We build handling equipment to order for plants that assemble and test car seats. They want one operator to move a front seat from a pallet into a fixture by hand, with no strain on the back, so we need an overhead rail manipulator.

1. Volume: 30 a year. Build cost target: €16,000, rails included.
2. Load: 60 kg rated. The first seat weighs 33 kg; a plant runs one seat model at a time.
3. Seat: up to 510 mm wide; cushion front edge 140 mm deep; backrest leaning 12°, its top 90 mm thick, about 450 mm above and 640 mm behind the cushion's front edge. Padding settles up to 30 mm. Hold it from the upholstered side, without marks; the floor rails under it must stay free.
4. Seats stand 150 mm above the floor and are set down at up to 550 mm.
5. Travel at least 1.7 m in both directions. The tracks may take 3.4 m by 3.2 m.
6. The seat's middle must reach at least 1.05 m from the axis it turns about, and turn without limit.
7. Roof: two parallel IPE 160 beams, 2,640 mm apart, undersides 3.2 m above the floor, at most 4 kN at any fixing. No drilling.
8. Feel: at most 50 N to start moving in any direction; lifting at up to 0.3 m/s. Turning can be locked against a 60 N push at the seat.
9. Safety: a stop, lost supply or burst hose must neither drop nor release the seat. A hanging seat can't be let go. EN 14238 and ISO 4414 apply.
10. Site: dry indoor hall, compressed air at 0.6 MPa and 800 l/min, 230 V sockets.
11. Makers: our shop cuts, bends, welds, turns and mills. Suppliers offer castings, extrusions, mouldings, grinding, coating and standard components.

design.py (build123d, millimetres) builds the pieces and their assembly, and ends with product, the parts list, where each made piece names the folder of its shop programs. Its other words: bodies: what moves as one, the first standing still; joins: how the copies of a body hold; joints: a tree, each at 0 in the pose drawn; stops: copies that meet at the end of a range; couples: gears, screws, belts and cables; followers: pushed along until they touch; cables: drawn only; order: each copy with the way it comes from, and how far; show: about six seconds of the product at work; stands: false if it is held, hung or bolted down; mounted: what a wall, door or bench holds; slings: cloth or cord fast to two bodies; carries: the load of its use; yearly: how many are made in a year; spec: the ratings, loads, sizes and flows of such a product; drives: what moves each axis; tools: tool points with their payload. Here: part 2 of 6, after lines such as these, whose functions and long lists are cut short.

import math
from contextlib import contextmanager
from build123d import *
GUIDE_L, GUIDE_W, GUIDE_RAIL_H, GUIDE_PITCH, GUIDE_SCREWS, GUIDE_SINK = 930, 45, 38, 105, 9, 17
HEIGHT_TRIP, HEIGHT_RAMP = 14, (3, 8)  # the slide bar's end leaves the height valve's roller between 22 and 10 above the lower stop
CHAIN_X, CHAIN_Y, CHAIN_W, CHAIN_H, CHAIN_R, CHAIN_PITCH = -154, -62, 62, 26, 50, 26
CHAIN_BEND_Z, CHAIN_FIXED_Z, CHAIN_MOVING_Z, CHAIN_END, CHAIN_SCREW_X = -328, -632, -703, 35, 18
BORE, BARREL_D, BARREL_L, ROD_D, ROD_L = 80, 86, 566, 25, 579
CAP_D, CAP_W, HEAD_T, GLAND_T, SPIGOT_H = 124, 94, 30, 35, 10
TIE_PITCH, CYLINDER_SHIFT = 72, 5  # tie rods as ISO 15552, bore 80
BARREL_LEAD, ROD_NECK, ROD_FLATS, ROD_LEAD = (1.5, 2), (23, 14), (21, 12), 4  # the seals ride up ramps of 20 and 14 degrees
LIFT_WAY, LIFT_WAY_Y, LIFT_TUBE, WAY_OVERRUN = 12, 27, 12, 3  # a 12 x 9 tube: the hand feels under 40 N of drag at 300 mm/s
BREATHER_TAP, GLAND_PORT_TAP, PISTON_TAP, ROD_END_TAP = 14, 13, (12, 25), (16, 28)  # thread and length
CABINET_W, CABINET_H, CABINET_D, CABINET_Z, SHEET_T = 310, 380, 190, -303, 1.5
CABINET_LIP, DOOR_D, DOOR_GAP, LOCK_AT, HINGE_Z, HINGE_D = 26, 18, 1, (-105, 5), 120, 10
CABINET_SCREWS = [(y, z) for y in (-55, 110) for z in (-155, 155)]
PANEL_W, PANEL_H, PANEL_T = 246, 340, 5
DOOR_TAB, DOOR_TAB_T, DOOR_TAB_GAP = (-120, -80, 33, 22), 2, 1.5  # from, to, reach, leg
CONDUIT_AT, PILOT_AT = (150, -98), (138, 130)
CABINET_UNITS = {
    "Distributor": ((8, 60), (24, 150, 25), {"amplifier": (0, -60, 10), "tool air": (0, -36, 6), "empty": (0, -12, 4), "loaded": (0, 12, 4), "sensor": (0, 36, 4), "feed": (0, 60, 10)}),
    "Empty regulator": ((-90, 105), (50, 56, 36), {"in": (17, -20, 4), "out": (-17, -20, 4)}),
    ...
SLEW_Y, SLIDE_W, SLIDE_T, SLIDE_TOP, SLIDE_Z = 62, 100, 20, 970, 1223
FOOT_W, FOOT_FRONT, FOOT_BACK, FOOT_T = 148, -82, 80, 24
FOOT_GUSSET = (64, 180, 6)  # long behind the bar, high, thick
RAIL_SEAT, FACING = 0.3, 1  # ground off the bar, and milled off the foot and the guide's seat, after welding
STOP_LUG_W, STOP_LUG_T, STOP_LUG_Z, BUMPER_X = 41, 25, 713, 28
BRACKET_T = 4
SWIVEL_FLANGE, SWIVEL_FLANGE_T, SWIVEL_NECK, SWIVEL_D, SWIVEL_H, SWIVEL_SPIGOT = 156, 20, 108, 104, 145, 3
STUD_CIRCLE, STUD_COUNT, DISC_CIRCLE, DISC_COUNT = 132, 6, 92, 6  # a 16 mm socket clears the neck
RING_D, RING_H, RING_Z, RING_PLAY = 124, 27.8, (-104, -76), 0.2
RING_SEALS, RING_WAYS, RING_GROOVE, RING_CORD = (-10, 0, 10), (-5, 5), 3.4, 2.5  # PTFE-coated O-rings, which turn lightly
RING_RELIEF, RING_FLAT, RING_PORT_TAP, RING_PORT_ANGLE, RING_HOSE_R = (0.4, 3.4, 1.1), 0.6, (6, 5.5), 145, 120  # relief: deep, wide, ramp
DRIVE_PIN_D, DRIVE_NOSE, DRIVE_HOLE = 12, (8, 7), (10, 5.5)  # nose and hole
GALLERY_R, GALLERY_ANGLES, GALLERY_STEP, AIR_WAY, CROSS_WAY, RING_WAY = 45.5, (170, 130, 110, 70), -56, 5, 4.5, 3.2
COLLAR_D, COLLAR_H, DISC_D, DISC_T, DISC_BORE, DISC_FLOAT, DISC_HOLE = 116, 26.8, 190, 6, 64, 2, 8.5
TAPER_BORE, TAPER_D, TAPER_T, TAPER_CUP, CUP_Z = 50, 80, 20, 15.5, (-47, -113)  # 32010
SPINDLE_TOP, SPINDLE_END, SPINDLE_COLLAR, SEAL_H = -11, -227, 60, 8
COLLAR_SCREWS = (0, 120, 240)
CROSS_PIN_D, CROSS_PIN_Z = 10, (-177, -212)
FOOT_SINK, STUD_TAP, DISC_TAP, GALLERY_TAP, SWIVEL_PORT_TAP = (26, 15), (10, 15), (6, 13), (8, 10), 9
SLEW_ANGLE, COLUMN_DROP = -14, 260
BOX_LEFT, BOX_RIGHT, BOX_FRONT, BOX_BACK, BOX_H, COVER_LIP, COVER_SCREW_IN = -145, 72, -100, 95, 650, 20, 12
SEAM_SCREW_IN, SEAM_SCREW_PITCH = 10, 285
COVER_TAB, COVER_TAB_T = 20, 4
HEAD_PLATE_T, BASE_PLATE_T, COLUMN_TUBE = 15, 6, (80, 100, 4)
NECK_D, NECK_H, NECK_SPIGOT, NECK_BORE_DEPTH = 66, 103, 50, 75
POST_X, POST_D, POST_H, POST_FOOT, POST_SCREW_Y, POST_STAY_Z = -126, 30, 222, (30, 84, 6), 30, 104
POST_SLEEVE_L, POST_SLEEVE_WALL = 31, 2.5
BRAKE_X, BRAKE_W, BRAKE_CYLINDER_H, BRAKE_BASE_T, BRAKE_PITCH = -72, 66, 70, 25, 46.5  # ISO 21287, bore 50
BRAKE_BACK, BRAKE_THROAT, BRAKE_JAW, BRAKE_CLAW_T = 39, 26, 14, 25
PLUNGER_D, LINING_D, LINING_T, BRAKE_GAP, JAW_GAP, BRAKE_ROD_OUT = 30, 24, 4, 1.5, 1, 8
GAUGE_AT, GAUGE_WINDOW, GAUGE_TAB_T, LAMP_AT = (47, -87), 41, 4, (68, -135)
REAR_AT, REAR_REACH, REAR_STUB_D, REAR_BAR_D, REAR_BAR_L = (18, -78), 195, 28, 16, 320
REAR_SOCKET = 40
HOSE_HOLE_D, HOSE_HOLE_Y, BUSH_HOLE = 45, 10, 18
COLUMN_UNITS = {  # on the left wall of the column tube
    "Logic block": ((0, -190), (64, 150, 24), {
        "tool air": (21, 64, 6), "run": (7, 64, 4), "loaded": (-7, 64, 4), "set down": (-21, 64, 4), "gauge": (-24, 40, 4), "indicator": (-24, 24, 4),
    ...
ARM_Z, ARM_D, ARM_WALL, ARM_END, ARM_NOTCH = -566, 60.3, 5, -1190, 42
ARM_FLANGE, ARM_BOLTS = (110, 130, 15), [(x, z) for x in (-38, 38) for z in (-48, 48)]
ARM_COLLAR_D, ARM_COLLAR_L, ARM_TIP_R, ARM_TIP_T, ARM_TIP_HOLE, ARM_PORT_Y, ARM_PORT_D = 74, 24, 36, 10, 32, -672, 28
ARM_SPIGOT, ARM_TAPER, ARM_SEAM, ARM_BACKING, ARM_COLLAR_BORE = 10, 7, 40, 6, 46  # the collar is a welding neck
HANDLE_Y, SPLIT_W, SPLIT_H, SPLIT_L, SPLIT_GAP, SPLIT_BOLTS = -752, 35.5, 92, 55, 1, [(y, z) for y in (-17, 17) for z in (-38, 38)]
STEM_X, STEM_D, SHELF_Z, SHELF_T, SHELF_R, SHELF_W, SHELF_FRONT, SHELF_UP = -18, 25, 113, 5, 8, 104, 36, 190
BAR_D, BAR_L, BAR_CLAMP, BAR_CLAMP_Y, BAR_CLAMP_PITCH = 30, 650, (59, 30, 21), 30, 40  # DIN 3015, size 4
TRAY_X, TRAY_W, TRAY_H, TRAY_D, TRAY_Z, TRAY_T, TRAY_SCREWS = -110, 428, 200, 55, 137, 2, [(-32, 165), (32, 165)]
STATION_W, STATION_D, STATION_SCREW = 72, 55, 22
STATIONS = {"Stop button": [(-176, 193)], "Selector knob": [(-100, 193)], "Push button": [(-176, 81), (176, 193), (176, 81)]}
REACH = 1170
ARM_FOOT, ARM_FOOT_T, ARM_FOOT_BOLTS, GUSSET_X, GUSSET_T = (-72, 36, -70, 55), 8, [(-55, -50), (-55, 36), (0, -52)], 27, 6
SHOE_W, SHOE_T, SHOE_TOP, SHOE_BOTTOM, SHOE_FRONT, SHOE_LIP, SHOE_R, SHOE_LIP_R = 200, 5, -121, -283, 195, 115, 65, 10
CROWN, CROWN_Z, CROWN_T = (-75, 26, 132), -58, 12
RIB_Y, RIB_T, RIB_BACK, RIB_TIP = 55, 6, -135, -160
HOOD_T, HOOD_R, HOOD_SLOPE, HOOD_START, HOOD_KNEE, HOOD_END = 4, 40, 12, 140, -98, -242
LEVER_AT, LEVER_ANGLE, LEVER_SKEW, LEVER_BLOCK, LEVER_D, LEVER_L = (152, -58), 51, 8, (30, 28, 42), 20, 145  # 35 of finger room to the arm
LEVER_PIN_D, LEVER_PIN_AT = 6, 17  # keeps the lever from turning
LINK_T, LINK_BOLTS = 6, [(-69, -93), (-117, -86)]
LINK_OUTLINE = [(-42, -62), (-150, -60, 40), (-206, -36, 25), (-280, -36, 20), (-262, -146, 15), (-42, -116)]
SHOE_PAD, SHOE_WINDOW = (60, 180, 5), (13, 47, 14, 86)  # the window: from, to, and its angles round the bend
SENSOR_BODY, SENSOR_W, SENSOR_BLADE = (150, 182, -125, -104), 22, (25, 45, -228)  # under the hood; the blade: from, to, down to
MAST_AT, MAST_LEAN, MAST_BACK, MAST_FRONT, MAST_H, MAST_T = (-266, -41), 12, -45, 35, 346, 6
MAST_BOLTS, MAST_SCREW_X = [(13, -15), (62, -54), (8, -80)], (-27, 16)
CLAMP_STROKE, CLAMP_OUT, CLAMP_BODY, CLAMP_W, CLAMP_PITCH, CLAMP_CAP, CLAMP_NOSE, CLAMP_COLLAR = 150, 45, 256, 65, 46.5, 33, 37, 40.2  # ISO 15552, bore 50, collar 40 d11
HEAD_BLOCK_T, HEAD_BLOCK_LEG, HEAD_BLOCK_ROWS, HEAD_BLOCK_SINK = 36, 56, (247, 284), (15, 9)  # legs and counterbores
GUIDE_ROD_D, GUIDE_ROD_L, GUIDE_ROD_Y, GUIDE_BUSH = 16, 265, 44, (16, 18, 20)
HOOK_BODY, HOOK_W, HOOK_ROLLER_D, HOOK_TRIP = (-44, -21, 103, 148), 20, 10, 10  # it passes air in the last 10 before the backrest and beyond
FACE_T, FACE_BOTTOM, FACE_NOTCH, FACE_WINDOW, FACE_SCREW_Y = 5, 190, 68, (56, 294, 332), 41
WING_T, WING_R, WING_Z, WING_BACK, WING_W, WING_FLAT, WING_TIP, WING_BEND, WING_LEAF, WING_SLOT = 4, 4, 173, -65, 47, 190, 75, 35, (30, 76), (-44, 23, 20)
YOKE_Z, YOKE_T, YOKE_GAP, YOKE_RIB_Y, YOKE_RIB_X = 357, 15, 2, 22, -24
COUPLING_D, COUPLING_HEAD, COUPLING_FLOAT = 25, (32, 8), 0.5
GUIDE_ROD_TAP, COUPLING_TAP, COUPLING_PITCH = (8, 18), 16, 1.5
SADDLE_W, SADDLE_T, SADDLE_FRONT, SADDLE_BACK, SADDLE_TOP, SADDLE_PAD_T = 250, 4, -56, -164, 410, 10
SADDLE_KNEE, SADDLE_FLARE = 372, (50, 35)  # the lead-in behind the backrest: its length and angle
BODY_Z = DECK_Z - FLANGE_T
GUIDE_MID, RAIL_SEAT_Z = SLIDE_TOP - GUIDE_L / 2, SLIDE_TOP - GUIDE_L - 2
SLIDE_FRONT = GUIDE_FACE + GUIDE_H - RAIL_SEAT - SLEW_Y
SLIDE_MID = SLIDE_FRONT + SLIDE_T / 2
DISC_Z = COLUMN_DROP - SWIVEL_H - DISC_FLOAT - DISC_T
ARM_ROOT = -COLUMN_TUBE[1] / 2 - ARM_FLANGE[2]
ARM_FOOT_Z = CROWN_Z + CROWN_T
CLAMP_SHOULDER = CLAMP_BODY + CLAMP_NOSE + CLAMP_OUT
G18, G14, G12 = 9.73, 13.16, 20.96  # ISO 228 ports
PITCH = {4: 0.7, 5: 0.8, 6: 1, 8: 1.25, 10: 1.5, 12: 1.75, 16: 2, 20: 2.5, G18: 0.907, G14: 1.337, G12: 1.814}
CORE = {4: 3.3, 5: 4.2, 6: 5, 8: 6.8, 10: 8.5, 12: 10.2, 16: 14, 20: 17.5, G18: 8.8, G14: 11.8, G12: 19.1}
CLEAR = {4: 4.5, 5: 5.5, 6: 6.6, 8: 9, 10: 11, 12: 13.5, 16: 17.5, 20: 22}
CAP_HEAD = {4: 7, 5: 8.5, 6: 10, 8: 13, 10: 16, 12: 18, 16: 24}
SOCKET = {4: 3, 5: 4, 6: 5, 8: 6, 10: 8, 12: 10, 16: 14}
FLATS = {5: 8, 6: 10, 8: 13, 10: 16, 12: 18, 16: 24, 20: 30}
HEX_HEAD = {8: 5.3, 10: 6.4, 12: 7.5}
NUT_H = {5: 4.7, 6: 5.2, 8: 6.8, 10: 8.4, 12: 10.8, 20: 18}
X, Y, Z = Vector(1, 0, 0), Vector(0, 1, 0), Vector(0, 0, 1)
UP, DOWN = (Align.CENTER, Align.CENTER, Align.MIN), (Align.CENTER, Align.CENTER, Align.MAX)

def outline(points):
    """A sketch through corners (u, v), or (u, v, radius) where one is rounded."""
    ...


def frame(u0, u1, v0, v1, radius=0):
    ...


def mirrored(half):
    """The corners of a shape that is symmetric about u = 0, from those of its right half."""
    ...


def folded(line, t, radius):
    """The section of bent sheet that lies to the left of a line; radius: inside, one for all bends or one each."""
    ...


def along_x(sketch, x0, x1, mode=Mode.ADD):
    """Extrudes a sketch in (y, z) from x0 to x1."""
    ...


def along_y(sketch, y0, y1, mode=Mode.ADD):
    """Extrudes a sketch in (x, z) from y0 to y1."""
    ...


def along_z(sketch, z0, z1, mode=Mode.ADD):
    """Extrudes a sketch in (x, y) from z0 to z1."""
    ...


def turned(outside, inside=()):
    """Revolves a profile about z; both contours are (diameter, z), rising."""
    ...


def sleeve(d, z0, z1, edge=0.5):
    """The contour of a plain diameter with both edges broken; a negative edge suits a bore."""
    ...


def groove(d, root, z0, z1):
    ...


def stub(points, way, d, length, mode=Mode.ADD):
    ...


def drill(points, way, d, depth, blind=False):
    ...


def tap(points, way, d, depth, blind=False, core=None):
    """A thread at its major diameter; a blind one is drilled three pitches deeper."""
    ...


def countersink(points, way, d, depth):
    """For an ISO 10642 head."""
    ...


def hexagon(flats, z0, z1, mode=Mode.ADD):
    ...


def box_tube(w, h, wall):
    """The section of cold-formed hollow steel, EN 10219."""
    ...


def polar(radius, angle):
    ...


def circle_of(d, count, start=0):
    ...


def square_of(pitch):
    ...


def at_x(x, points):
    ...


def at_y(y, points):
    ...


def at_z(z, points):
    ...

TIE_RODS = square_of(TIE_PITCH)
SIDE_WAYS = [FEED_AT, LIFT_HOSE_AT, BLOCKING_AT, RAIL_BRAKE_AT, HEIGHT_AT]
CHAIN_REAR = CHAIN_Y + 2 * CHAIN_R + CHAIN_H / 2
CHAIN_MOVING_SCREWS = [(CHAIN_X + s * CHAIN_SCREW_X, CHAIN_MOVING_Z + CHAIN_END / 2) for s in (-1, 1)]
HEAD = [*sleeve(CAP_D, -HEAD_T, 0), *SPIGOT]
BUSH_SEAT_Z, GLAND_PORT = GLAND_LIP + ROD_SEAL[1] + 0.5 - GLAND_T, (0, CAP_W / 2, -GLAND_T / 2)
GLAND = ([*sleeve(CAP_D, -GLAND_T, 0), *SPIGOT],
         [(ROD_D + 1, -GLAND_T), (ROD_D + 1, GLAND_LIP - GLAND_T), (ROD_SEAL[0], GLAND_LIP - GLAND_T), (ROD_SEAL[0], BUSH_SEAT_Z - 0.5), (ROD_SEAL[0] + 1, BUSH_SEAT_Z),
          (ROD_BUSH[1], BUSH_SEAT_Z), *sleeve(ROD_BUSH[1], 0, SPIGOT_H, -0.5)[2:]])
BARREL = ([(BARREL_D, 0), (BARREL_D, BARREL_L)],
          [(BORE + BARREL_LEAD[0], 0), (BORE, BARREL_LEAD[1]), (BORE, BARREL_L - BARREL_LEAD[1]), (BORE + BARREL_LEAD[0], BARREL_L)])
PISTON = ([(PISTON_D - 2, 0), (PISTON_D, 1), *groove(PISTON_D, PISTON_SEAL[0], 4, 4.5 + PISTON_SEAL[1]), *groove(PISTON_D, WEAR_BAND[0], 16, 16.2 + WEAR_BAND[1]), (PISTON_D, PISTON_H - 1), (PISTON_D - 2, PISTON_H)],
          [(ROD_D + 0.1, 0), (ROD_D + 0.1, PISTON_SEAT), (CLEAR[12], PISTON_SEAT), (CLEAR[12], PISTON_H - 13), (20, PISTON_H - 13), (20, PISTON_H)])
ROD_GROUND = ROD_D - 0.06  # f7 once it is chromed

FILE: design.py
ROD = [*sleeve(ROD_NECK[0], 0, 0, 1)[:2], ROD_NECK, (ROD_GROUND, ROD_NECK[1] + ROD_LEAD), *sleeve(ROD_GROUND, 0, ROD_L, 1)[2:]]


def make_cylinder_barrel():
    with BuildPart() as barrel:
        turned(*BARREL)
    return barrel.part


def make_cylinder_head():
    """z = 0 where the barrel seats, the spigot toward +z."""
    with BuildPart() as head:
        turned(HEAD)
        Box(CAP_W, CAP_W, 4 * HEAD_T, mode=Mode.INTERSECT)
        tap(at_z(-HEAD_T, TIE_RODS), Z, 10, HEAD_T)
        tap([(0, 0, -HEAD_T)], Z, G12, BREATHER_TAP)
        drill([(0, 0, -HEAD_T)], Z, CORE[G12], HEAD_T + SPIGOT_H)
    return head.part


def make_cylinder_gland():
    """The blocking valve screws into its side; one drilling leads from there up under the piston."""
    with BuildPart() as gland:
        turned(*GLAND)
        Box(CAP_W, CAP_W, 4 * GLAND_T, mode=Mode.INTERSECT)
        drill(at_z(0, TIE_RODS), -Z, CLEAR[10], GLAND_T)
        tap([GLAND_PORT], -Y, G12, GLAND_PORT_TAP, blind=True)
        drill([(0, LIFT_WAY_Y, SPIGOT_H)], -Z, LIFT_WAY, SPIGOT_H + GLAND_T / 2 + WAY_OVERRUN, blind=True)
    return gland.part


def make_piston():
    with BuildPart() as piston:
        turned(*PISTON)
    return piston.part


def make_piston_rod():
    with BuildPart() as rod:
        turned(ROD)
        for s in (-1, 1):
            along_z(frame(-ROD_D, ROD_D, s * ROD_FLATS[0] / 2, s * ROD_D), 0, ROD_FLATS[1], Mode.SUBTRACT)  # for a spanner
        tap([(0, 0, ROD_L)], -Z, *PISTON_TAP, blind=True)
        tap([(0, 0, 0)], Z, *ROD_END_TAP, blind=True)
    return rod.part


# ======== Slide

GUIDE_HOLES = [(0, GUIDE_MID + GUIDE_PITCH * (k - (GUIDE_SCREWS - 1) / 2)) for k in range(GUIDE_SCREWS)]
STUDS = circle_of(STUD_CIRCLE, STUD_COUNT, 30)
GUSSET_FACE = SLIDE_W / 2 + FOOT_GUSSET[2]
BRACKET_Y, BRACKET_Z = CHAIN_REAR - SLEW_Y, BODY_Z + CHAIN_MOVING_Z - SLIDE_Z
BRACKET_SCREWS = [(SLIDE_MID, BRACKET_Z + z) for z in (9, CHAIN_END - 9)]


def make_slide_bar():
    with BuildPart() as bar:
        along_z(frame(-SLIDE_W / 2, SLIDE_W / 2, SLIDE_FRONT, SLIDE_FRONT + SLIDE_T), FOOT_T, SLIDE_TOP)
        along_y(frame(-SLIDE_W, SLIDE_W, RAIL_SEAT_Z, SLIDE_TOP), SLIDE_FRONT, SLIDE_FRONT + RAIL_SEAT, Mode.SUBTRACT)  # stops short of the weld
        face, (deep, long) = SLIDE_FRONT + RAIL_SEAT, HEIGHT_RAMP
        along_x(outline([(face - deep, SLIDE_TOP - 2 * long), (face + deep, SLIDE_TOP), (face - deep, SLIDE_TOP)]), -SLIDE_W / 2, -GUIDE_W / 2 - 2, Mode.SUBTRACT)  # leads the height valve's roller on
        tap(at_y(SLIDE_FRONT, GUIDE_HOLES), Y, 12, SLIDE_T)
        tap(at_x(-SLIDE_W / 2, BRACKET_SCREWS), X, 6, 12, blind=True)
    return bar.part


def make_slide_foot():
    with BuildPart() as foot:
        along_z(outline(mirrored([(FOOT_W / 2, FOOT_FRONT, 12), (FOOT_W / 2, FOOT_BACK, FOOT_W / 2)])), 0, FOOT_T)
        drill([(0, 0, 0)], Z, SWIVEL_D + 0.1, SWIVEL_SPIGOT + 0.5)  # centres the swivel
        drill([(0, CYLINDER_SHIFT, 0)], Z, CLEAR[16], FOOT_T)
        drill([(0, CYLINDER_SHIFT, 0)], Z, *FOOT_SINK)
        tap(at_z(0, STUDS), Z, *STUD_TAP, blind=True)
    return foot.part


def make_foot_gusset():
    """One on each edge of the bar: they pass the cylinder, and take the arm's moment from the foot up to beyond the guide rail's second screw"""
    (length, height, t), front, back = FOOT_GUSSET, SLIDE_FRONT + 1, SLIDE_FRONT + SLIDE_T
    with BuildPart() as gusset:
        along_x(outline([(front, FOOT_T), (back + length, FOOT_T), (back + length, FOOT_T + t), (back + t, FOOT_T + height), (front, FOOT_T + height)]), -t / 2, t / 2)
        drill(at_x(-t / 2, BRACKET_SCREWS), X, CLEAR[6], t)
    return gusset.part


def make_stop_lug():
    with BuildPart() as lug:
        along_x(frame(-STOP_LUG_T / 2, STOP_LUG_T / 2, -STOP_LUG_T / 2, STOP_LUG_T / 2), 0, STOP_LUG_W)
        tap([(BUMPER_X, 0, STOP_LUG_T / 2)], -Z, 6, STOP_LUG_T)
    return lug.part


def make_chain_bracket():
    face = -GUSSET_FACE - BRACKET_T
    with BuildPart() as bracket:
        along_z(folded([(CHAIN_X - CHAIN_W / 2, BRACKET_Y), (face, BRACKET_Y), (face, SLIDE_FRONT + 1)], BRACKET_T, BRACKET_T), BRACKET_Z, BRACKET_Z + CHAIN_END)
        drill(at_x(face, BRACKET_SCREWS), X, CLEAR[6], BRACKET_T)
        drill([(x, BRACKET_Y, BRACKET_Z + CHAIN_END / 2) for x, _ in CHAIN_MOVING_SCREWS], Y, CLEAR[5], BRACKET_T)
    return bracket.part


# ======== Cabinet

DOOR_X = CABINET_D + DOOR_GAP + DOOR_D
CABINET_WAYS = [(y, z - CABINET_Z) for y, z in SIDE_WAYS]


def unit_screws(unit):
    (u, v), (_, length, _), _ = unit
    return [(u, v - length / 2 - 7), (u, v + length / 2 + 7)]


def make_cabinet_shell():
    half = CABINET_W / 2
    with BuildPart() as shell:
        along_z(folded([(CABINET_D, half - CABINET_LIP), (CABINET_D, half), (0, half), (0, -half), (CABINET_D, -half), (CABINET_D, CABINET_LIP - half)], SHEET_T, SHEET_T), -CABINET_H / 2, CABINET_H / 2)
        drill(at_x(0, CABINET_SCREWS), X, CLEAR[5], SHEET_T)
        drill(at_x(0, CABINET_WAYS), X, BUSH_HOLE, SHEET_T)
        drill(at_x(0, [PILOT_AT]), X, 14, SHEET_T)
    return shell.part


def make_cabinet_roof():
    half = CABINET_W / 2 - SHEET_T
    with BuildPart() as roof:
        along_z(frame(SHEET_T, CABINET_D - SHEET_T, -half, half, SHEET_T), 0, SHEET_T)
    return roof.part


def make_cabinet_floor():
    with BuildPart() as floor:
        add(make_cabinet_roof())
        drill([(*CONDUIT_AT, 0)], Z, 25.4, SHEET_T)  # for an M25 gland
    return floor.part


def tray(width, height, depth, t):
    """A sheet on x = 0 with four edges folded toward -x, open at the corners."""
    w, h, relief = width / 2, height / 2, 2 * t + 0.5
    with BuildPart() as sheet:
        along_z(folded([(-depth, -w), (0, -w), (0, w), (-depth, w)], t, t), relief - h, h - relief)
        along_y(folded([(-depth, -h), (0, -h), (0, h), (-depth, h)], t, t), relief - w, w - relief)
    return sheet.part


def make_cabinet_door():
    with BuildPart() as door:
        add(tray(CABINET_W, CABINET_H, DOOR_D, SHEET_T))
        along_x(Pos(*LOCK_AT) * (Face(Wire.make_circle(9.6)) & frame(-10, 10, -8.1, 8.1)), -SHEET_T, 0, Mode.SUBTRACT)  # for a 19 mm cam lock
    return door.part


def make_door_tab():
    """Passes under the roof, so that the shut door can't be lifted off its pins"""
    (y0, y1, reach, leg), top = DOOR_TAB, CABINET_H / 2 - SHEET_T - DOOR_TAB_GAP
    with BuildPart() as tab:
        along_y(folded([(-SHEET_T, top - leg), (-SHEET_T, top), (-SHEET_T - reach, top)], DOOR_TAB_T, DOOR_TAB_T), y0, y1)
    return tab.part


def make_valve_panel():
    with BuildPart() as panel:
        along_x(frame(-PANEL_W / 2, PANEL_W / 2, -PANEL_H / 2, PANEL_H / 2, 6), 0, PANEL_T)
        drill(at_x(0, CABINET_SCREWS), X, CLEAR[5], PANEL_T)
        drill(at_x(0, CABINET_WAYS), X, BUSH_HOLE, PANEL_T)
        tap(at_x(PANEL_T, [p for unit in CABINET_UNITS.values() for p in unit_screws(unit)]), -X, 4, PANEL_T)
    return panel.part


# ======== Swivel

RING_TOP = RING_Z[1] + RING_H / 2 + RING_PLAY
SEAL_LEVELS, WAY_LEVELS = [[z + offset for z in RING_Z for offset in offsets] for offsets in (RING_SEALS, RING_WAYS)]
DISC_SCREWS = circle_of(DISC_CIRCLE, DISC_COUNT, 30)
CONE_Z = CUP_Z[0] + TAPER_T, CUP_Z[1] - TAPER_T
NECK_TOP, CONE_SEAT, CUP_SEAT = NECK_H - COLUMN_DROP, TAPER_BORE + 0.02, TAPER_D - 0.03  # m5 and N7
RING_ROOT = SWIVEL_D + RING_PLAY - 1.76 * RING_CORD  # 12% of squeeze, to turn lightly
HOUSING = ([(SWIVEL_D - 2, -SWIVEL_H), (SWIVEL_D, 3 - SWIVEL_H),
            *[p for z in sorted(SEAL_LEVELS + WAY_LEVELS) for p in groove(SWIVEL_D, RING_ROOT, z - RING_GROOVE / 2, z + RING_GROOVE / 2)],
            (SWIVEL_D, RING_TOP), (SWIVEL_NECK, RING_TOP), (SWIVEL_NECK, -SWIVEL_FLANGE_T), *sleeve(SWIVEL_FLANGE, -SWIVEL_FLANGE_T, 0, 1), (SWIVEL_D, 0), *sleeve(SWIVEL_D, 0, SWIVEL_SPIGOT)[2:]],
           [*sleeve(CUP_SEAT, -SWIVEL_H, 0, -1)[:2], *groove(CUP_SEAT, TAPER_D - 8, CUP_Z[1], CUP_Z[0]), *sleeve(CUP_SEAT, 0, SWIVEL_SPIGOT, -1)[2:]])
SPINDLE = [(TAPER_BORE - 2.04, SPINDLE_END), (TAPER_BORE - 0.04, SPINDLE_END + 1), (TAPER_BORE - 0.04, NECK_TOP), *sleeve(SPINDLE_COLLAR, NECK_TOP, CONE_Z[1]),
           (CONE_SEAT, CONE_Z[1]), *groove(CONE_SEAT, TAPER_BORE - 2.4, CONE_Z[0] - 3, CONE_Z[0] + 1)[:3],
           (TAPER_BORE, CONE_Z[0] + 1), *sleeve(TAPER_BORE, 0, SPINDLE_TOP, 1.2)[2:]]
RING_BORE, RING_PORT_X, DRIVE_ANGLE = SWIVEL_D + RING_PLAY, RING_D / 2 - RING_FLAT, 180 - RING_PORT_ANGLE
RING_PORTS = [(RING_PORT_X, 0, z) for z in RING_WAYS]


def ring_bore(relief):
    """Ramps lead the O-rings in at both ends, and over a relief in which each port ends."""
    _, wide, ramp = RING_RELIEF
    mouth, floor = RING_BORE + 2 * RING_RELIEF[0], RING_BORE + 2 * relief
    reliefs = [p for z in RING_WAYS for p in ((RING_BORE, z - wide / 2 - ramp), (floor, z - wide / 2), (floor, z + wide / 2), (RING_BORE, z + wide / 2 + ramp)) if relief]
    return [(mouth, -RING_H / 2), (RING_BORE, ramp - RING_H / 2), *reliefs, (RING_BORE, RING_H / 2 - ramp), (mouth, RING_H / 2)]


AIR_RING = sleeve(RING_D, -RING_H / 2, RING_H / 2, 1), ring_bore(RING_RELIEF[0])
COLLAR = sleeve(COLLAR_D, 0, COLLAR_H), sleeve(SWIVEL_D + RING_PLAY, 0, COLLAR_H, -0.5)


def make_swivel_housing():
    """Four galleries in its wall lead the air from the flange to the grooves under the rings."""
    with BuildPart() as housing:
        turned(*HOUSING)
        drill(at_z(0, STUDS), -Z, CLEAR[10], SWIVEL_FLANGE_T)
        tap(at_z(-SWIVEL_H, DISC_SCREWS), Z, *DISC_TAP, blind=True)
        for angle, z in zip(GALLERY_ANGLES, WAY_LEVELS):
            inward, top = -Vector(*polar(1, angle)), [(*polar(GALLERY_R, angle), SWIVEL_SPIGOT)]
            port = [(*polar(SWIVEL_FLANGE / 2, angle), -SWIVEL_FLANGE_T / 2)]
            drill(top, -Z, AIR_WAY, SWIVEL_SPIGOT - z + WAY_OVERRUN, blind=True)
            drill(top, -Z, CORE[GALLERY_TAP[0]], SWIVEL_SPIGOT - GALLERY_STEP, blind=True)
            tap(top, -Z, *GALLERY_TAP)
            tap(port, inward, G18, SWIVEL_PORT_TAP, blind=True)
            drill(port, inward, CROSS_WAY, SWIVEL_FLANGE / 2 - GALLERY_R, blind=True)
            drill([(*polar(SWIVEL_D / 2, angle), z)], inward, RING_WAY, SWIVEL_D / 2 - GALLERY_R, blind=True)
    return housing.part


def make_spindle():
    with BuildPart() as spindle:
        turned(SPINDLE)
        drill([(0, -TAPER_BORE / 2, z) for z in CROSS_PIN_Z], Y, CROSS_PIN_D, TAPER_BORE)
    return spindle.part


def make_air_ring():
    """Takes off two lines. Its fittings seal on a flat and carry no load: a pin of the post turns it."""
    thread, length = RING_PORT_TAP
    with BuildPart() as ring:
        turned(*AIR_RING)
        along_z(frame(RING_PORT_X, RING_D, -RING_D / 2, RING_D / 2), -RING_H / 2, RING_H / 2, Mode.SUBTRACT)
        tap(RING_PORTS, -X, thread, length)
        drill(RING_PORTS, -X, CORE[thread], length + 2 * PITCH[thread], blind=True)
        drill(RING_PORTS, -X, RING_WAY, RING_D / 4)
        drill([(*polar(RING_D / 2, DRIVE_ANGLE), 0)], -Vector(*polar(1, DRIVE_ANGLE)), *DRIVE_HOLE, blind=True)
    return ring.part


def make_swivel_collar():
    with BuildPart() as collar:
        turned(*COLLAR)
        for angle in COLLAR_SCREWS:
            tap([(*polar(COLLAR_D / 2, angle), COLLAR_H / 2)], -Vector(*polar(1, angle)), 5, 7)
    return collar.part


def make_brake_disc():
    """It floats on six shoulder screws: the plunger lifts it against the lining of the claw."""
    with BuildPart() as disc:
        Cylinder(DISC_D / 2, DISC_T, align=UP)
        drill([(0, 0, 0)], Z, DISC_BORE, DISC_T)
        drill(at_z(0, DISC_SCREWS), Z, DISC_HOLE, DISC_T)
    return disc.part


# ======== Slew brake: origin on its axis, on the column's head plate

BRAKE_BOLTS = square_of(BRAKE_PITCH)
BRAKE_BASE_TOP = BRAKE_CYLINDER_H + BRAKE_BASE_T
PLUNGER_H = DISC_Z - BRAKE_GAP - LINING_T - BRAKE_CYLINDER_H - BRAKE_ROD_OUT
JAW_Z = DISC_Z + DISC_T + JAW_GAP + LINING_T
PLUNGER = [(8, -14), (10, -13), *groove(10, 7.6, -3, 0)[:3], *sleeve(PLUNGER_D - 0.1, 0, PLUNGER_H)]


def make_brake_base():
    with BuildPart() as base:
        along_z(frame(-BRAKE_BACK, BRAKE_W / 2, -BRAKE_W / 2, BRAKE_W / 2, 4), BRAKE_CYLINDER_H, BRAKE_BASE_TOP)
        drill([(0, 0, BRAKE_BASE_TOP)], -Z, PLUNGER_D, BRAKE_BASE_T)
        drill(at_z(BRAKE_BASE_TOP, BRAKE_BOLTS), -Z, CLEAR[8], BRAKE_BASE_T)
    return base.part


def make_brake_claw():
    top, tip = JAW_Z + BRAKE_JAW, LINING_D / 2
    with BuildPart() as claw:
        along_y(outline([(-BRAKE_BACK, BRAKE_BASE_TOP), (-BRAKE_THROAT, BRAKE_BASE_TOP), (-BRAKE_THROAT, JAW_Z, 3), (tip, JAW_Z), (tip, top, 5), (-BRAKE_BACK, top, 8)]), -BRAKE_CLAW_T / 2, BRAKE_CLAW_T / 2)
        tap([(-BRAKE_BACK, 0, POST_STAY_Z)], X, 6, BRAKE_BACK - BRAKE_THROAT)
    return claw.part


def make_brake_plunger():
    with BuildPart() as plunger:
        turned(PLUNGER)
    return plunger.part


# ======== Column

COVER_SCREWS_FRONT = [(x, BOX_FRONT + COVER_SCREW_IN) for x in (-105, -10)]
COVER_SCREWS_SIDE = [(BOX_RIGHT - COVER_SCREW_IN, y) for y in (-62, 55)]
COVER_SCREWS = COVER_SCREWS_FRONT + COVER_SCREWS_SIDE
SEAM_SCREWS = [(BOX_RIGHT - SEAM_SCREW_IN, (s * SEAM_SCREW_PITCH - BOX_H) / 2) for s in (-1, 1)]
POST_SCREWS = [(POST_X, -POST_SCREW_Y), (POST_X, POST_SCREW_Y)]
BRAKE_HOSE_AT, RING_HOSE_AT = (BRAKE_X, 72), polar(RING_HOSE_R, RING_PORT_ANGLE)
DRIVE_PIN_L = POST_D / 2 - POST_X - (RING_D / 2 - DRIVE_HOLE[1] + 0.5)
DRIVE_PIN = [*sleeve(DRIVE_PIN_D, 0, DRIVE_PIN_L - DRIVE_NOSE[1]), (DRIVE_NOSE[0], DRIVE_PIN_L - DRIVE_NOSE[1]), *sleeve(DRIVE_NOSE[0], 0, DRIVE_PIN_L)[2:]]
GAUGE_TAB_Y = -COLUMN_TUBE[1] / 2
NECK = ([(NECK_SPIGOT - 2.3, -10), (NECK_SPIGOT - 0.3, -9), (NECK_SPIGOT - 0.3, 0), *sleeve(NECK_D, 0, NECK_H)],
        [(20, -10), (20, NECK_H - NECK_BORE_DEPTH), (TAPER_BORE, NECK_H - NECK_BORE_DEPTH), *sleeve(TAPER_BORE, 0, NECK_H, -1)[2:]])
REAR_STUB = sleeve(REAR_STUB_D, 0, REAR_REACH - COLUMN_TUBE[1] / 2 + REAR_STUB_D / 2, 1.5)


def column_plate(z0, z1):
    along_z(frame(BOX_LEFT + 4, BOX_RIGHT - 4, BOX_FRONT + 4, BOX_BACK - 4, 4), z0, z1)


def make_column_neck():
    with BuildPart() as neck:
        turned(*NECK)
        drill([(0, -NECK_D / 2, COLUMN_DROP + z) for z in CROSS_PIN_Z], Y, CROSS_PIN_D, NECK_D)
    return neck.part


def make_column_head():
    with BuildPart() as plate:
        column_plate(-HEAD_PLATE_T, 0)
        drill([(0, 0, 0)], -Z, NECK_SPIGOT, HEAD_PLATE_T)
        drill(at_z(0, [RING_HOSE_AT, BRAKE_HOSE_AT]), -Z, BUSH_HOLE, HEAD_PLATE_T)
        drill([(BRAKE_X + x, y, 0) for x, y in BRAKE_BOLTS], -Z, CLEAR[8], HEAD_PLATE_T)
        tap(at_z(0, COVER_SCREWS), -Z, 5, HEAD_PLATE_T)
        tap(at_z(0, POST_SCREWS), -Z, 6, HEAD_PLATE_T)
    return plate.part


def make_column_base():
    with BuildPart() as plate:
        column_plate(-BOX_H, BASE_PLATE_T - BOX_H)
        tap(at_z(-BOX_H, COVER_SCREWS), Z, 5, BASE_PLATE_T)
    return plate.part


def make_column_tube():
    w, h, wall = COLUMN_TUBE
    with BuildPart() as tube:
        along_z(box_tube(w, h, wall), BASE_PLATE_T - BOX_H, -HEAD_PLATE_T)
        drill([(0, -h / 2, ARM_Z)], Y, HOSE_HOLE_D, wall)
        drill([(-w / 2, HOSE_HOLE_Y, ARM_Z)], X, HOSE_HOLE_D, wall)
        tap(at_x(-w / 2, [(-u, v) for unit in COLUMN_UNITS.values() for u, v in unit_screws(unit)]), X, 4, wall)
    return tube.part


def make_arm_pad():
    w, h, t = ARM_FLANGE
    with BuildPart() as pad:
        along_y(frame(-w / 2, w / 2, -h / 2, h / 2, 10), ARM_ROOT, ARM_ROOT + t)
        drill([(0, ARM_ROOT, 0)], Y, HOSE_HOLE_D, t)
        tap(at_y(ARM_ROOT, ARM_BOLTS), Y, 12, t)
    return pad.part


def make_gauge_tab():
    x, z = GAUGE_AT
    with BuildPart() as tab:
        along_y(outline([(5, z - 35, 3), (x + 15, z - 35, 3), (x + 15, z + 15, 3), (x - 17, z + 15, 3), (x - 17, z - 8, 3), (5, z - 8, 3)]), GAUGE_TAB_Y - GAUGE_TAB_T, GAUGE_TAB_Y)
        drill([(x, GAUGE_TAB_Y, z)], -Y, 10, GAUGE_TAB_T)
    return tab.part


def make_front_cover():
    top, bottom, lip, edge = SHEET_T, -BOX_H - SHEET_T, BOX_FRONT + COVER_LIP, BOX_RIGHT - SHEET_T - 0.5
    with BuildPart() as cover:
        along_z(folded([(BOX_LEFT, BOX_BACK - 2), (BOX_LEFT, BOX_FRONT), (edge, BOX_FRONT)], SHEET_T, SHEET_T), bottom + 3.5, top - 3.5)
        along_x(folded([(lip, top), (BOX_FRONT, top), (BOX_FRONT, bottom), (lip, bottom)], SHEET_T, SHEET_T), BOX_LEFT + 3.5, edge)
        along_y(frame(-ARM_NOTCH, BOX_RIGHT + 20, ARM_Z - ARM_NOTCH, ARM_Z + ARM_NOTCH, 12), BOX_FRONT, BOX_FRONT + SHEET_T, Mode.SUBTRACT)
        drill(at_y(BOX_FRONT, [GAUGE_AT]), Y, GAUGE_WINDOW, SHEET_T)
        drill(at_y(BOX_FRONT, SEAM_SCREWS), Y, CLEAR[4], SHEET_T)
        drill(at_z(top, COVER_SCREWS_FRONT), -Z, CLEAR[5], top - bottom)
    return cover.part


def make_side_cover():
    top, bottom, lip = SHEET_T, -BOX_H - SHEET_T, BOX_RIGHT - COVER_LIP
    with BuildPart() as cover:
        along_z(folded([(BOX_RIGHT, BOX_FRONT), (BOX_RIGHT, BOX_BACK), (BOX_LEFT, BOX_BACK)], SHEET_T, SHEET_T), bottom + 3.5, top - 3.5)
        along_y(folded([(lip, bottom), (BOX_RIGHT, bottom), (BOX_RIGHT, top), (lip, top)], SHEET_T, SHEET_T), BOX_FRONT + COVER_LIP + 1, BOX_BACK - 3.5)
        drill(at_x(BOX_RIGHT, [LAMP_AT]), -X, 22.5, SHEET_T)
        drill(at_y(BOX_BACK, [REAR_AT]), -Y, REAR_STUB_D + 4, SHEET_T)
        drill(at_z(top, COVER_SCREWS_SIDE), -Z, CLEAR[5], top - bottom)
    return cover.part


def make_cover_tab():
    """Welded inside the side cover, for a screw at the seam; origin on its thread, against the front cover."""
    edge = SEAM_SCREW_IN - SHEET_T
    with BuildPart() as tab:
        along_y(frame(edge - COVER_TAB, edge, -COVER_TAB / 2, COVER_TAB / 2), 0, COVER_TAB_T)
        tap([(0, 0, 0)], Y, 4, COVER_TAB_T)
    return tab.part


def make_hose_post():
    """Leads the two air rings round, and with them their hoses; a screw stays it to the brake."""
    with BuildPart() as post:
        stub([(0, 0, POST_FOOT[2])], Z, POST_D, POST_H)
        drill([(0, 0, POST_FOOT[2])], Z, POST_D - 4, POST_H)
        drill([(POST_D / 2, 0, z) for z in (POST_STAY_Z, *(COLUMN_DROP + ring for ring in RING_Z))], -X, DRIVE_PIN_D + 0.2, POST_D)
    return post.part


def make_post_sleeve():
    """Welded through the post, for the screw that stays it."""
    return make_ring(DRIVE_PIN_D - 2 * POST_SLEEVE_WALL, DRIVE_PIN_D, POST_SLEEVE_L)


def make_drive_pin():
    """Welded in both walls of the post; its nose stands 5 deep in an air ring."""
    with BuildPart() as pin:
        turned(DRIVE_PIN)
    return pin.part


def make_post_foot():
    w, length, t = POST_FOOT
    with BuildPart() as foot:
        along_z(frame(-w / 2, w / 2, -length / 2, length / 2, 5), 0, t)
        drill([(0, 0, 0)], Z, 8, t)  # vents the post
        drill([(0, y, 0) for _, y in POST_SCREWS], Z, CLEAR[6], t)
    return foot.part


def make_rear_socket():
    with BuildPart() as socket:
        Box(REAR_SOCKET, REAR_SOCKET, REAR_SOCKET, align=UP)
        drill([(0, 0, 0)], Z, REAR_STUB_D + 0.5, REAR_SOCKET)
        drill([(REAR_SOCKET / 2, 0, REAR_SOCKET / 2)], -X, CLEAR[10], REAR_SOCKET / 2)
    return socket.part


def make_rear_stub():
    with BuildPart() as bar:
        turned(REAR_STUB)
        tap([(REAR_STUB_D / 2, 0, REAR_SOCKET / 2)], -X, 10, REAR_STUB_D)
        drill([(0, REAR_STUB_D / 2, REAR_REACH - COLUMN_TUBE[1] / 2)], -Y, REAR_BAR_D + 0.2, REAR_STUB_D)
    return bar.part


def make_rear_bar():
    with BuildPart() as bar:
        stub([(0, 0, 10)], -Z, REAR_BAR_D, REAR_BAR_L + 10)
    return bar.part


# ======== Arm and handlebar

ARM_BORE = ARM_D - 2 * ARM_WALL
ARM_COLLAR = ([*sleeve(ARM_D, -ARM_SPIGOT, 0)[:2], (ARM_D, 0), *sleeve(ARM_COLLAR_D, 0, ARM_COLLAR_L, 1)[:2], (ARM_COLLAR_D, ARM_COLLAR_L), (ARM_D, ARM_COLLAR_L + ARM_TAPER),
               (ARM_D, ARM_SEAM), (ARM_BORE - 0.4, ARM_SEAM), *sleeve(ARM_BORE - 0.4, 0, ARM_SEAM + ARM_BACKING)[2:]],
              sleeve(ARM_COLLAR_BORE, -ARM_SPIGOT, ARM_SEAM + ARM_BACKING, -0.5))
BAR_Z = SHELF_Z + SHELF_T + BAR_CLAMP[2]
BAR_BOLTS = [(x * BAR_CLAMP_PITCH / 2, y * BAR_CLAMP_Y) for x in (-1, 1) for y in (-1, 1)]
STATION_PLACES = [p for places in STATIONS.values() for p in places]
STATION_SCREWS = [(y + s * STATION_SCREW, z + s * STATION_SCREW) for y, z in STATION_PLACES for s in (-1, 1)]


def make_arm_tube():
    with BuildPart() as tube:
        stub([(0, ARM_END, 0)], Y, ARM_D, ARM_ROOT - ARM_FLANGE[2] - ARM_SEAM - ARM_END)
        drill([(0, ARM_END, 0)], Y, ARM_BORE, ARM_ROOT - ARM_END)
        drill([(-ARM_D / 2, ARM_PORT_Y, 0)], X, ARM_PORT_D, ARM_D / 2)  # hoses of the buttons
    return tube.part


def make_arm_flange():
    w, h, t = ARM_FLANGE
    with BuildPart() as flange:
        along_y(frame(-w / 2, w / 2, -h / 2, h / 2, 10), ARM_ROOT - t, ARM_ROOT)
        drill([(0, ARM_ROOT, 0)], -Y, ARM_D + 0.4, t)
        drill(at_y(ARM_ROOT, ARM_BOLTS), -Y, CLEAR[12], t)
    return flange.part


def make_arm_collar():
    """Its spigot is welded into the flange. The tube is butt-welded to its neck, right through, over a lip that centres the tube and backs the seam.
    The welder grinds the seam's V, which is drawn filled"""
    with BuildPart() as collar:
        turned(*ARM_COLLAR)
    return collar.part


def make_arm_tip():
    y = ARM_END + REACH
    with BuildPart() as plate:
        along_y(outline(mirrored([(ARM_TIP_R, ARM_FOOT_Z + ARM_FOOT_T), (ARM_TIP_R, ARM_TIP_R, ARM_TIP_R)])), y - ARM_TIP_T, y)
        drill([(0, y, 0)], -Y, ARM_TIP_HOLE, ARM_TIP_T)
    return plate.part


def make_arm_foot():
    with BuildPart() as foot:
        along_z(frame(*ARM_FOOT, 8), ARM_FOOT_Z, ARM_FOOT_Z + ARM_FOOT_T)
        drill(at_z(ARM_FOOT_Z, ARM_FOOT_BOLTS), Z, CLEAR[10], ARM_FOOT_T)
    return foot.part


def make_arm_gusset():
    y, z, toe = ARM_END + REACH - ARM_TIP_T, ARM_FOOT_Z + ARM_FOOT_T, ARM_FOOT[2] + 4
    with BuildPart() as gusset:
        along_x(outline([(y, z), (y, 18), (y - 6, 18), (toe, z + 6), (toe, z)]), -GUSSET_T / 2, GUSSET_T / 2)
    return gusset.part


def clamp_half():
    with BuildPart() as half:
        along_y(frame(SPLIT_GAP / 2, SPLIT_W, -SPLIT_H / 2, SPLIT_H / 2), -SPLIT_L / 2, SPLIT_L / 2)
        drill([(0, -SPLIT_L / 2, 0)], Y, ARM_D, SPLIT_L)
    return half.part


def make_clamp_cap():
    with BuildPart() as cap:
        add(clamp_half())
        drill(at_x(SPLIT_W, SPLIT_BOLTS), -X, CLEAR[8], SPLIT_W)
    return cap.part


def make_clamp_base():
    with BuildPart() as base:
        add(clamp_half())
        tap(at_x(SPLIT_GAP / 2, SPLIT_BOLTS), X, 8, 20, blind=True)
    return base.part


def make_handle_stem():
    with BuildPart() as stem:
        stub([(0, 0, SPLIT_H / 2)], Z, STEM_D, SHELF_Z - SPLIT_H / 2)
    return stem.part


def make_handle_shelf():
    with BuildPart() as shelf:
        along_y(folded([(TRAY_X, SHELF_UP), (TRAY_X, SHELF_Z), (SHELF_FRONT, SHELF_Z)], SHELF_T, SHELF_R), -SHELF_W / 2, SHELF_W / 2)
        along_z(frame(TRAY_X - 20, SHELF_FRONT, -SHELF_W / 2, SHELF_W / 2, 8), SHELF_Z, SHELF_UP, Mode.INTERSECT)
        drill(at_z(SHELF_Z, BAR_BOLTS), Z, CLEAR[6], SHELF_T)
        tap(at_x(TRAY_X, TRAY_SCREWS), X, 5, SHELF_T)
    return shelf.part


def make_handlebar():
    with BuildPart() as bar:
        stub([(0, -BAR_L / 2, 0)], Y, BAR_D, BAR_L)
        drill([(0, -BAR_L / 2, 0)], Y, BAR_D - 4, BAR_L)
    return bar.part


def make_button_tray():
    with BuildPart() as panel:
        add(tray(TRAY_W, TRAY_H, TRAY_D, TRAY_T))
        drill([(0, y, z - TRAY_Z) for y, z in TRAY_SCREWS], -X, CLEAR[5], TRAY_T)
        drill([(0, y, z - TRAY_Z) for y, z in STATION_SCREWS], -X, CLEAR[4], TRAY_T)
    return panel.part

# ======== Gripper shoe

HOOD_START_Z = HOOD_KNEE + (SHOE_FRONT - HOOD_START) * math.tan(math.radians(HOOD_SLOPE))
SENSOR_Z = sum(SENSOR_BODY[2:]) / 2
SENSOR_SCREWS = [(SENSOR_BODY[0] + 15, SENSOR_Z), (SENSOR_BODY[1] - 6, SENSOR_Z)]
MAST_IN_GRIPPER = Pos(MAST_AT[0], 0, MAST_AT[1]) * Rot(0, -MAST_LEAN, 0)
MAST_FIXINGS = [((p := (MAST_IN_GRIPPER * Pos(x, 0, z)).position).X, p.Z) for x, z in MAST_BOLTS]


def make_shoe():
    (y0, y1, start, end), bend = SHOE_WINDOW, Pos(SHOE_FRONT - SHOE_T - SHOE_R, SHOE_TOP - SHOE_T - SHOE_R)
    with BuildPart() as shoe:
        along_y(folded([(SHOE_LIP, SHOE_BOTTOM), (SHOE_FRONT, SHOE_BOTTOM), (SHOE_FRONT, SHOE_TOP), (0, SHOE_TOP)], SHOE_T, (SHOE_LIP_R, SHOE_R)), -SHOE_W / 2, SHOE_W / 2)
        along_z(frame(0, 2 * SHOE_FRONT, -SHOE_W / 2, SHOE_W / 2, 15), SHOE_BOTTOM, SHOE_TOP, Mode.INTERSECT)
        along_y(bend * outline([(0, 0), polar(2 * SHOE_R, 90 - end), polar(2 * SHOE_R, 90 - start)]), y0, y1, Mode.SUBTRACT)  # for the sensor's blade
    return shoe.part


def make_shoe_rib():
    with BuildPart() as rib:
        along_y(outline([(RIB_BACK, SHOE_TOP, 5), (RIB_BACK, CROWN_Z, 5), (CROWN[1], CROWN_Z), (HOOD_START, HOOD_START_Z), (SHOE_FRONT, HOOD_KNEE, HOOD_R), (SHOE_FRONT, RIB_TIP),
                         (SHOE_LIP, RIB_TIP), (SHOE_LIP, SHOE_TOP)]), 0, RIB_T)
        along_y(frame(-SHOE_FRONT, SHOE_FRONT, 2 * SHOE_BOTTOM, SHOE_TOP, SHOE_R + SHOE_T), 0, RIB_T, Mode.SUBTRACT)
        drill(at_y(0, LINK_BOLTS), Y, CLEAR[10], RIB_T)
    return rib.part


def make_lever_rib():
    """The far rib, with an ear for the guiding lever; it also carries the seat sensor."""
    (x, z), (run, rise) = LEVER_AT, polar(LEVER_PIN_AT, LEVER_ANGLE)
    with BuildPart() as rib:
        add(make_shoe_rib())
        along_y(outline([(x - 50, HOOD_START_Z), (HOOD_START - 3, HOOD_START_Z), (HOOD_START - 3, z - 18, 2), (x + 17, z - 18, 12), (x + 17, z + 21, 15), (x - 24, z + 21, 12)]), 0, RIB_T)
        drill([(x, 0, z)], Y, CLEAR[10], RIB_T)
        drill([(x - run, 0, z + rise)], Y, LEVER_PIN_D, RIB_T)
        drill(at_y(0, SENSOR_SCREWS), Y, CLEAR[4], RIB_T)
    return rib.part


def make_shoe_hood():
    with BuildPart() as hood:
        along_y(folded([(HOOD_START, HOOD_START_Z), (SHOE_FRONT, HOOD_KNEE), (SHOE_FRONT, HOOD_END)], HOOD_T, HOOD_R), -RIB_Y - RIB_T, RIB_Y + RIB_T)
    return hood.part


def make_shoe_crown():
    x0, x1, width = CROWN
    with BuildPart() as crown:
        along_z(frame(x0, x1, -width / 2, width / 2, 5), CROWN_Z, ARM_FOOT_Z)
        tap(at_z(ARM_FOOT_Z, ARM_FOOT_BOLTS), -Z, 10, CROWN_T)
    return crown.part


def make_shoe_pad():
    length, width, t = SHOE_PAD
    with BuildPart() as pad:
        along_z(frame(0, length, -width / 2, width / 2, 6), 0, t)
    return pad.part


def make_lever_block():
    w, t, length = LEVER_BLOCK
    with BuildPart() as block:
        along_z(frame(-w / 2, w / 2, -t, 0), -w / 2, length - w / 2)
        tap([(0, 0, 0)], -Y, 10, t)
        drill([(0, 0, LEVER_PIN_AT)], -Y, LEVER_PIN_D, t)
    return block.part


def make_lever_bar():
    """Its root is sawn aslant, so that it leans away from the rib."""
    with BuildPart() as bar:
        stub([(0, 0, -LEVER_D)], Z, LEVER_D, LEVER_L + LEVER_D)
        split(bisect_by=Plane.XY.rotated((-LEVER_SKEW, 0, 0)))
    return bar.part


def make_link_plate():
    with BuildPart() as plate:
        along_y(outline(LINK_OUTLINE), 0, LINK_T)
        drill(at_y(0, LINK_BOLTS + MAST_FIXINGS), Y, CLEAR[10], LINK_T)
    return plate.part


# ======== Mast, wings and saddle

HEAD_BLOCK_FOOT, HEAD_BLOCK_TOP, HEAD_BLOCK_SLOT = CLAMP_BODY - HEAD_BLOCK_LEG, CLAMP_BODY + HEAD_BLOCK_T, CLAMP_W + 1
MAST_SCREWS = [(x, z) for x in MAST_SCREW_X for z in HEAD_BLOCK_ROWS]
WING_SCREWS = [(x, WING_Z - WING_SLOT[2]) for x in MAST_SCREW_X]
FACE_SCREWS = [(s * FACE_SCREW_Y, z) for z in HEAD_BLOCK_ROWS for s in (-1, 1)]
HOOK_SCREWS = [(sum(HOOK_BODY[:2]) / 2, z) for z in (HOOK_BODY[2] + 14, HOOK_BODY[3] - 10)]
GUIDE_RODS = [(0, -GUIDE_ROD_Y), (0, GUIDE_ROD_Y)]
COUPLING_DROP, COUPLING_NECK = CLAMP_SHOULDER + 8 - YOKE_Z, YOKE_T + 0.05
COUPLING = [*sleeve(COUPLING_D, COUPLING_DROP, 0)[:2], *groove(COUPLING_D, 23.9, -1.3, 0), (COUPLING_D, COUPLING_NECK),
            *sleeve(COUPLING_HEAD[0] + 4, COUPLING_NECK, COUPLING_NECK + COUPLING_HEAD[1])]
GUIDE_ROD_GROUND = GUIDE_ROD_D - 0.05  # f7 once it is chromed
GUIDE_ROD = [(GUIDE_ROD_GROUND - 4, -GUIDE_ROD_L), (GUIDE_ROD_GROUND, 4 - GUIDE_ROD_L), *sleeve(GUIDE_ROD_GROUND, -GUIDE_ROD_L, 0)[2:]]  # its tip is the hook valve's cam


def make_mast_side():
    (_, _), (toe, toe_z), (_, heel_z) = MAST_BOLTS
    with BuildPart() as side:
        along_y(outline([(MAST_BACK, MAST_H), (MAST_BACK, 10, 20), (-14, heel_z - 17, 12), (toe + 18, heel_z - 17, 12), (toe + 18, toe_z + 14, 12), (MAST_FRONT, 0, 20), (MAST_FRONT, MAST_H)]), 0, MAST_T)
        drill(at_y(0, MAST_BOLTS), Y, CLEAR[10], MAST_T)
        tap(at_y(0, WING_SCREWS), Y, 6, MAST_T)
        drill(at_y(0, MAST_SCREWS), Y, CLEAR[6], MAST_T)
        countersink(at_y(MAST_T, HOOK_SCREWS), -Y, 4, MAST_T)  # under the wing
    return side.part


def make_head_block():
    """Straddles the cylinder. Both bushes of a guide rod sit in one reamed hole."""
    slot, high = HEAD_BLOCK_SLOT / 2, HEAD_BLOCK_TOP - HEAD_BLOCK_FOOT
    with BuildPart() as block:
        along_z(frame(MAST_BACK, MAST_FRONT, -RIB_Y, RIB_Y), HEAD_BLOCK_FOOT, HEAD_BLOCK_TOP)
        along_z(frame(MAST_BACK, MAST_FRONT, -slot, slot), HEAD_BLOCK_FOOT, CLAMP_BODY, Mode.SUBTRACT)
        drill([(0, 0, HEAD_BLOCK_TOP)], -Z, CLAMP_COLLAR, HEAD_BLOCK_T)
        drill(at_z(HEAD_BLOCK_TOP, square_of(CLAMP_PITCH)), -Z, CLEAR[8], HEAD_BLOCK_T)
        drill(at_z(HEAD_BLOCK_TOP, square_of(CLAMP_PITCH)), -Z, *HEAD_BLOCK_SINK)
        drill(at_z(HEAD_BLOCK_TOP, GUIDE_RODS), -Z, GUIDE_BUSH[1], high)
        for s in (-1, 1):
            tap(at_y(s * RIB_Y, MAST_SCREWS), -s * Y, 6, 12, blind=True)
        tap(at_x(MAST_FRONT, FACE_SCREWS), -X, 5, 9, blind=True)
    return block.part


def make_mast_face():
    half, (window, sill, lintel) = RIB_Y + MAST_T, FACE_WINDOW
    with BuildPart() as face:
        along_x(outline(mirrored([(FACE_NOTCH / 2, CLAMP_BODY + 2, 3), (FACE_NOTCH / 2, FACE_BOTTOM, 2), (half, FACE_BOTTOM, 2), (half, MAST_H, 2)])), MAST_FRONT, MAST_FRONT + FACE_T)
        along_x(frame(-window / 2, window / 2, sill, lintel, 3), MAST_FRONT, MAST_FRONT + FACE_T, Mode.SUBTRACT)
        drill(at_x(MAST_FRONT, FACE_SCREWS), X, CLEAR[5], FACE_T)
    return face.part


def make_wing():
    """A ski for the backrest to lie against; y = 0 on the mast's side."""
    (front, nose), half, (run, rise) = WING_LEAF, WING_FLAT / 2, polar(WING_TIP, WING_BEND)
    root = half - 8
    with BuildPart() as wing:
        along_z(folded([(WING_BACK, WING_W), (WING_BACK, 0), (front, 0)], WING_T, WING_R), -root, root)
        for s in (-1, 1):
            along_y(outline([(WING_BACK + 24, s * (root + 1)), (WING_BACK + 24, s * root), (WING_BACK + 45, s * (nose / 2 + 5), 30), (front, s * nose / 2), (front + 1, s * nose / 2), (front + 1, s * (root + 1))]), 0, WING_T, Mode.SUBTRACT)
        for z in (-WING_SLOT[2], WING_SLOT[2]):  # the lower one takes the screws, on either side of the mast
            along_y(frame(*WING_SLOT[:2], z - 3.3, z + 3.3, 3.3), 0, WING_T, Mode.SUBTRACT)
        along_y(folded([(WING_BACK + rise, half + run), (WING_BACK, half), (WING_BACK, -half), (WING_BACK + rise, -half - run)], WING_T, WING_R), 2 * WING_T + WING_R, WING_W)
    return wing.part


def make_guide_rod():
    with BuildPart() as rod:
        turned(GUIDE_ROD)
        tap([(0, 0, 0)], -Z, *GUIDE_ROD_TAP, blind=True)
    return rod.part


def make_rod_coupling():
    """A sleeve nut that floats in the yoke: its head pulls the saddle down, its circlip lifts it. z = 0 under the yoke."""
    flats, high = COUPLING_HEAD
    with BuildPart() as coupling:
        turned(COUPLING)
        hexagon(flats, COUPLING_DROP, COUPLING_NECK + high, Mode.INTERSECT)
        tap([(0, 0, COUPLING_DROP)], Z, COUPLING_TAP, COUPLING_NECK + high - COUPLING_DROP)
    return coupling.part


def make_yoke():
    """Sinks between the mast's sides; fully shut, it stays 25 above the head block."""
    half, front = RIB_Y - YOKE_GAP, MAST_FRONT - YOKE_GAP
    with BuildPart() as yoke:
        along_z(outline([(SADDLE_FRONT, -half), (front, -half, 6), (front, half, 6), (SADDLE_FRONT, half)]), 0, YOKE_T)
        drill([(0, 0, 0)], Z, COUPLING_D + 2 * COUPLING_FLOAT, YOKE_T)
        drill(at_z(0, GUIDE_RODS), Z, CLEAR[8], YOKE_T)
    return yoke.part


def make_yoke_rib():
    top = SADDLE_TOP - YOKE_Z - 2 * SADDLE_T - 1
    with BuildPart() as rib:
        along_y(outline([(SADDLE_FRONT, YOKE_T), (YOKE_RIB_X, YOKE_T), (YOKE_RIB_X, YOKE_T + 8), (SADDLE_FRONT + 20, top, 10), (SADDLE_FRONT, top)]), -GUSSET_T / 2, GUSSET_T / 2)
    return rib.part


def make_saddle():
    top, knee, (drop, flare) = SADDLE_TOP - YOKE_Z, SADDLE_KNEE - YOKE_Z, polar(*SADDLE_FLARE)
    with BuildPart() as saddle:
        along_y(folded([(SADDLE_FRONT, -4), (SADDLE_FRONT, top), (SADDLE_BACK, top), (SADDLE_BACK, knee), (SADDLE_BACK - flare, knee - drop)], SADDLE_T, SADDLE_T), -SADDLE_W / 2, SADDLE_W / 2)
    return saddle.part


def make_saddle_pad():
    with BuildPart() as pad:
        along_z(frame(SADDLE_BACK + 10, SADDLE_FRONT - 10, -SADDLE_W / 2, SADDLE_W / 2, 5), -SADDLE_PAD_T, 0)
    return pad.part


# ======== Standard parts

def shank(d, length):
    turned([(d - 1.2, -length), (d, 0.6 - length), (d, 0)])


def make_cap_screw(d, length):
    with BuildPart() as screw:
        shank(d, length)
        turned([(CAP_HEAD[d], 0), (CAP_HEAD[d], 0.9 * d), (0.9 * CAP_HEAD[d], d)])
        hexagon(SOCKET[d], 0.45 * d, d, Mode.SUBTRACT)
    return screw.part


def make_button_screw(d, length):
    head, high = (1.9 if d < 6 else 1.75) * d, 0.55 * d
    with BuildPart() as screw:
        shank(d, length)
        turned([(head, 0), (head, 0.15 * high), (0.9 * head, 0.4 * high), (0.7 * head, 0.75 * high), (0.44 * head, high)])
        hexagon(0.6 * d, 0.3 * high, high, Mode.SUBTRACT)
    return screw.part


def make_countersunk_screw(d, length):
    with BuildPart() as screw:
        turned([(0.8 * d, -length), (d, 0.1 * d - length), (d, -0.62 * d), (2.24 * d, 0)])
        hexagon(2 * d / 3, -0.4 * d, 0, Mode.SUBTRACT)
    return screw.part


def make_hex_bolt(d, length):
    with BuildPart() as bolt:
        shank(d, length)
        hexagon(FLATS[d], 0, HEX_HEAD[d])
    return bolt.part


def make_set_screw(d, length):
    with BuildPart() as screw:
        shank(d, length)
        hexagon(d / 2, -0.4 * length, 0, Mode.SUBTRACT)
    return screw.part


def make_threaded_rod(d, length):
    with BuildPart() as rod:
        shank(d, length)
    return rod.part


def make_nut(d, height=None, nylon=0):
    height = height or NUT_H[d]
    with BuildPart() as nut:
        hexagon(FLATS[d], 0, height)
        if nylon:
            turned([(0.94 * FLATS[d], height), (0.8 * FLATS[d], height + nylon)])
        drill([(0, 0, 0)], Z, d, height + nylon)
    return nut.part


def make_ring(bore, d, height):
    """Washers, bushes, linings and the rings of ball bearings."""
    with BuildPart() as ring:
        Cylinder(d / 2, height, align=UP)
        if bore:
            drill([(0, 0, 0)], Z, bore, height)
    return ring.part
